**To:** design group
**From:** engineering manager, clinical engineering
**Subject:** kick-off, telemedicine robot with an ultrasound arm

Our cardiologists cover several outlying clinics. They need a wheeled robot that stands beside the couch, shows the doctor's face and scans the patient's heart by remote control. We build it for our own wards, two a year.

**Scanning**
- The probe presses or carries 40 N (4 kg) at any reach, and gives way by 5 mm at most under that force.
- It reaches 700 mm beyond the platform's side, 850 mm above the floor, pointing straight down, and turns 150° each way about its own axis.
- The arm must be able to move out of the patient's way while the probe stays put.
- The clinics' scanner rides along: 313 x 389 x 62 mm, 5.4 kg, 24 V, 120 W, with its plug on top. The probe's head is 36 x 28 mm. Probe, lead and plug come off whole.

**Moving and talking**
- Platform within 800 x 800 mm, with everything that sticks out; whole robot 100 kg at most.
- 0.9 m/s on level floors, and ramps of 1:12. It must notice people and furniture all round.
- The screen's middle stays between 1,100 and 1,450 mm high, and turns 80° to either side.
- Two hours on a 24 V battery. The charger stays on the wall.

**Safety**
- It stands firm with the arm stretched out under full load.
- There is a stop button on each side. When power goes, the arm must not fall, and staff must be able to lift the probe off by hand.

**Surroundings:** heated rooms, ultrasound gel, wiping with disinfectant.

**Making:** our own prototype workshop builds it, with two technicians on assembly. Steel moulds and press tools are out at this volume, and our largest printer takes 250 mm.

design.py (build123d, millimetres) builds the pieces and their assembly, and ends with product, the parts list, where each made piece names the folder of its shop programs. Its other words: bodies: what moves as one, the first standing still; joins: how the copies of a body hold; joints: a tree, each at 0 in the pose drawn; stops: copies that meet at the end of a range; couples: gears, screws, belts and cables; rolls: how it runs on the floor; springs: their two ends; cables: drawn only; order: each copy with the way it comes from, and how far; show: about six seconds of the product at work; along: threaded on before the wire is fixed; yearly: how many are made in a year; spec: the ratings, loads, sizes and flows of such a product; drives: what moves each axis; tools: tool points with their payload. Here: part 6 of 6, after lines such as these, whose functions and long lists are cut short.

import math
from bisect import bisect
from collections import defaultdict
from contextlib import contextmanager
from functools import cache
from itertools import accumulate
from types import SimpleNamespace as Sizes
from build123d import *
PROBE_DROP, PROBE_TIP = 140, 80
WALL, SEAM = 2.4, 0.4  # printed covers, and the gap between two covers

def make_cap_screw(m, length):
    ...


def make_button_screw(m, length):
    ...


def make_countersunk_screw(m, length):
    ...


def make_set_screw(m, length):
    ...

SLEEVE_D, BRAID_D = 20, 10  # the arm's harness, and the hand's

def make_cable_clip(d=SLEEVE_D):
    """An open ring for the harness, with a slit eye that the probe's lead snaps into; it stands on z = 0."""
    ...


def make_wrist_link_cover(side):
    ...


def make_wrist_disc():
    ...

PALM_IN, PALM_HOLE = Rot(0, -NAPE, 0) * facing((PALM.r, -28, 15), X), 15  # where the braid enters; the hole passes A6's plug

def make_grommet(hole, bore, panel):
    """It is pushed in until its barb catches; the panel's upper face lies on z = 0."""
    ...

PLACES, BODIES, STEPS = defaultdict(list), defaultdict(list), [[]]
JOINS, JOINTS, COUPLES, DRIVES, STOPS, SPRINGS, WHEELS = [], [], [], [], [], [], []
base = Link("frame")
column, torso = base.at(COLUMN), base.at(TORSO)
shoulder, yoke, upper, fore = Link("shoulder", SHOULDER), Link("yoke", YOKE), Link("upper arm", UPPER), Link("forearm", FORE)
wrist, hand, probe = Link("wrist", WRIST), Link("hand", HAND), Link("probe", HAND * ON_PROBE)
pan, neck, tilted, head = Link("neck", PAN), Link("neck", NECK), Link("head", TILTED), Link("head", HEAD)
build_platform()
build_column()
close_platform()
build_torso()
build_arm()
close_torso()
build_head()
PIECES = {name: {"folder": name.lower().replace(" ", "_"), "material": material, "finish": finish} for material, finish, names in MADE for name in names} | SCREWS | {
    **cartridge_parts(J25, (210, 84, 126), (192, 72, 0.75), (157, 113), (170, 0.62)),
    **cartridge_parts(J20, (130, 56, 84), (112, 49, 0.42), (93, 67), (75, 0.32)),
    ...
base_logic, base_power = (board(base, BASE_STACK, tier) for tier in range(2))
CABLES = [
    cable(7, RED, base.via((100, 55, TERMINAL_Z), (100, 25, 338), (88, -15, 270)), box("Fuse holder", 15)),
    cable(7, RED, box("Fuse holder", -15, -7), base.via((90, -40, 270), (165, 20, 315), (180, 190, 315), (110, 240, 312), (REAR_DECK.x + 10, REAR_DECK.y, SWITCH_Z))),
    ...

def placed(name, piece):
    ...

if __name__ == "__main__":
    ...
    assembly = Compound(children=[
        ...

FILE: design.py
        *placed("Bottom wrist cover", make_wrist_link_cover(-1)),  # Bottom wrist cover
        *placed("Wrist disc", make_wrist_disc()),  # Wrist disc
        *placed("Cable clip", make_cable_clip()),  # Cable clip
        *placed("Braid clip", make_cable_clip(BRAID_D)),  # Braid clip
        *placed("Wrist grommet", make_grommet(PALM_HOLE, BRAID_D, WALL)),  # Wrist grommet
        *placed("Button screw M4x8", make_button_screw(4, 8)),  # Button screw M4x8
        *placed("Button screw M4x10", make_button_screw(4, 10)),  # Button screw M4x10
        *placed("Button screw M4x25", make_button_screw(4, 25)),  # Button screw M4x25
        *placed("Cap screw M3x6", make_cap_screw(3, 6)),  # Cap screw M3x6
        *placed("Cap screw M3x8", make_cap_screw(3, 8)),  # Cap screw M3x8
        *placed("Cap screw M3x10", make_cap_screw(3, 10)),  # Cap screw M3x10
        *placed("Cap screw M3x12", make_cap_screw(3, 12)),  # Cap screw M3x12
        *placed("Cap screw M3x16", make_cap_screw(3, 16)),  # Cap screw M3x16
        *placed("Cap screw M3x25", make_cap_screw(3, 25)),  # Cap screw M3x25
        *placed("Cap screw M4x6", make_cap_screw(4, 6)),  # Cap screw M4x6
        *placed("Cap screw M4x8", make_cap_screw(4, 8)),  # Cap screw M4x8
        *placed("Cap screw M4x10", make_cap_screw(4, 10)),  # Cap screw M4x10
        *placed("Cap screw M4x12", make_cap_screw(4, 12)),  # Cap screw M4x12
        *placed("Cap screw M4x16", make_cap_screw(4, 16)),  # Cap screw M4x16
        *placed("Cap screw M4x30", make_cap_screw(4, 30)),  # Cap screw M4x30
        *placed("Cap screw M4x35", make_cap_screw(4, 35)),  # Cap screw M4x35
        *placed("Cap screw M5x12", make_cap_screw(5, 12)),  # Cap screw M5x12
        *placed("Cap screw M5x16", make_cap_screw(5, 16)),  # Cap screw M5x16
        *placed("Cap screw M5x20", make_cap_screw(5, 20)),  # Cap screw M5x20
        *placed("Cap screw M5x35", make_cap_screw(5, 35)),  # Cap screw M5x35
        *placed("Cap screw M6x16", make_cap_screw(6, 16)),  # Cap screw M6x16
        *placed("Cap screw M6x20", make_cap_screw(6, 20)),  # Cap screw M6x20
        *placed("Cap screw M8x16", make_cap_screw(8, 16)),  # Cap screw M8x16
        *placed("Cap screw M8x20", make_cap_screw(8, 20)),  # Cap screw M8x20
        *placed("Cap screw M8x25", make_cap_screw(8, 25)),  # Cap screw M8x25
        *placed("Cap screw M8x70", make_cap_screw(8, 70)),  # Cap screw M8x70
        *placed("Countersunk screw M2x6", make_countersunk_screw(2, 6)),  # Countersunk screw M2x6
        *placed("Countersunk screw M2.5x6", make_countersunk_screw(2.5, 6)),  # Countersunk screw M2.5x6
        *placed("Countersunk screw M2.5x20", make_countersunk_screw(2.5, 20)),  # Countersunk screw M2.5x20
        *placed("Countersunk screw M3x8", make_countersunk_screw(3, 8)),  # Countersunk screw M3x8
        *placed("Countersunk screw M3x10", make_countersunk_screw(3, 10)),  # Countersunk screw M3x10
        *placed("Countersunk screw M3x16", make_countersunk_screw(3, 16)),  # Countersunk screw M3x16
        *placed("Countersunk screw M3x20", make_countersunk_screw(3, 20)),  # Countersunk screw M3x20
        *placed("Countersunk screw M3x25", make_countersunk_screw(3, 25)),  # Countersunk screw M3x25
        *placed("Countersunk screw M4x10", make_countersunk_screw(4, 10)),  # Countersunk screw M4x10
        *placed("Countersunk screw M4x12", make_countersunk_screw(4, 12)),  # Countersunk screw M4x12
        *placed("Countersunk screw M4x16", make_countersunk_screw(4, 16)),  # Countersunk screw M4x16
        *placed("Countersunk screw M4x25", make_countersunk_screw(4, 25)),  # Countersunk screw M4x25
        *placed("Countersunk screw M6x20", make_countersunk_screw(6, 20)),  # Countersunk screw M6x20
        *placed("Countersunk screw M6x25", make_countersunk_screw(6, 25)),  # Countersunk screw M6x25
        *placed("Set screw M3x4", make_set_screw(3, 4)),  # Set screw M3x4
        *placed("Set screw M3x8", make_set_screw(3, 8)),  # Set screw M3x8
        *placed("Set screw M4x4", make_set_screw(4, 4)),  # Set screw M4x4
        *placed("Set screw M4x6", make_set_screw(4, 6)),  # Set screw M4x6
        *placed("Set screw M5x8", make_set_screw(5, 8)),  # Set screw M5x8
    ])

product = {
    "name": "Telemedicine robot with ultrasound arm",
    "yearly": 2,
    "pieces": PIECES,
    "bodies": dict(BODIES),
    "joins": JOINS,
    "joints": JOINTS,
    "stops": STOPS,
    "couples": COUPLES,
    "drives": DRIVES,
    "springs": SPRINGS,
    "tools": [{"on": "Probe-1", "at": hand.point((PROBE_TIP, 0, -PROBE_DROP)), "payload_kg": 4}],  # 40 N on the patient
    "rolls": {"along": [0, -1, 0], "wheels": WHEELS},
    "cables": CABLES,
    "order": STEPS[0],
    "show": [
        {"move": {"roll": 250, "pan": -40, "tilt": -18, "A1": -30, "A2": -22, "A3": -10, "A4": 40, "A6": -20}, "seconds": 1.7},
        {"move": {"pan": 20, "tilt": 14, "A1": 6, "A2": 6, "A3": 10, "A4": 12, "A5": -24, "A6": -50}, "seconds": 1.6},
        {"move": {"A7": 90, "A5": 10, "A3": -8, "A4": 24}, "seconds": 1},
        {"move": {"A7": -90, "A5": -40, "A2": 0, "A4": 2}, "seconds": 1.5},
        {"move": {name: 0 for name in ("pan", "tilt", "A1", "A2", "A3", "A4", "A5", "A6", "A7", "roll")}, "seconds": 1.4},
    ],
    "spec": {"grams": 86200, "volts": 24},
}
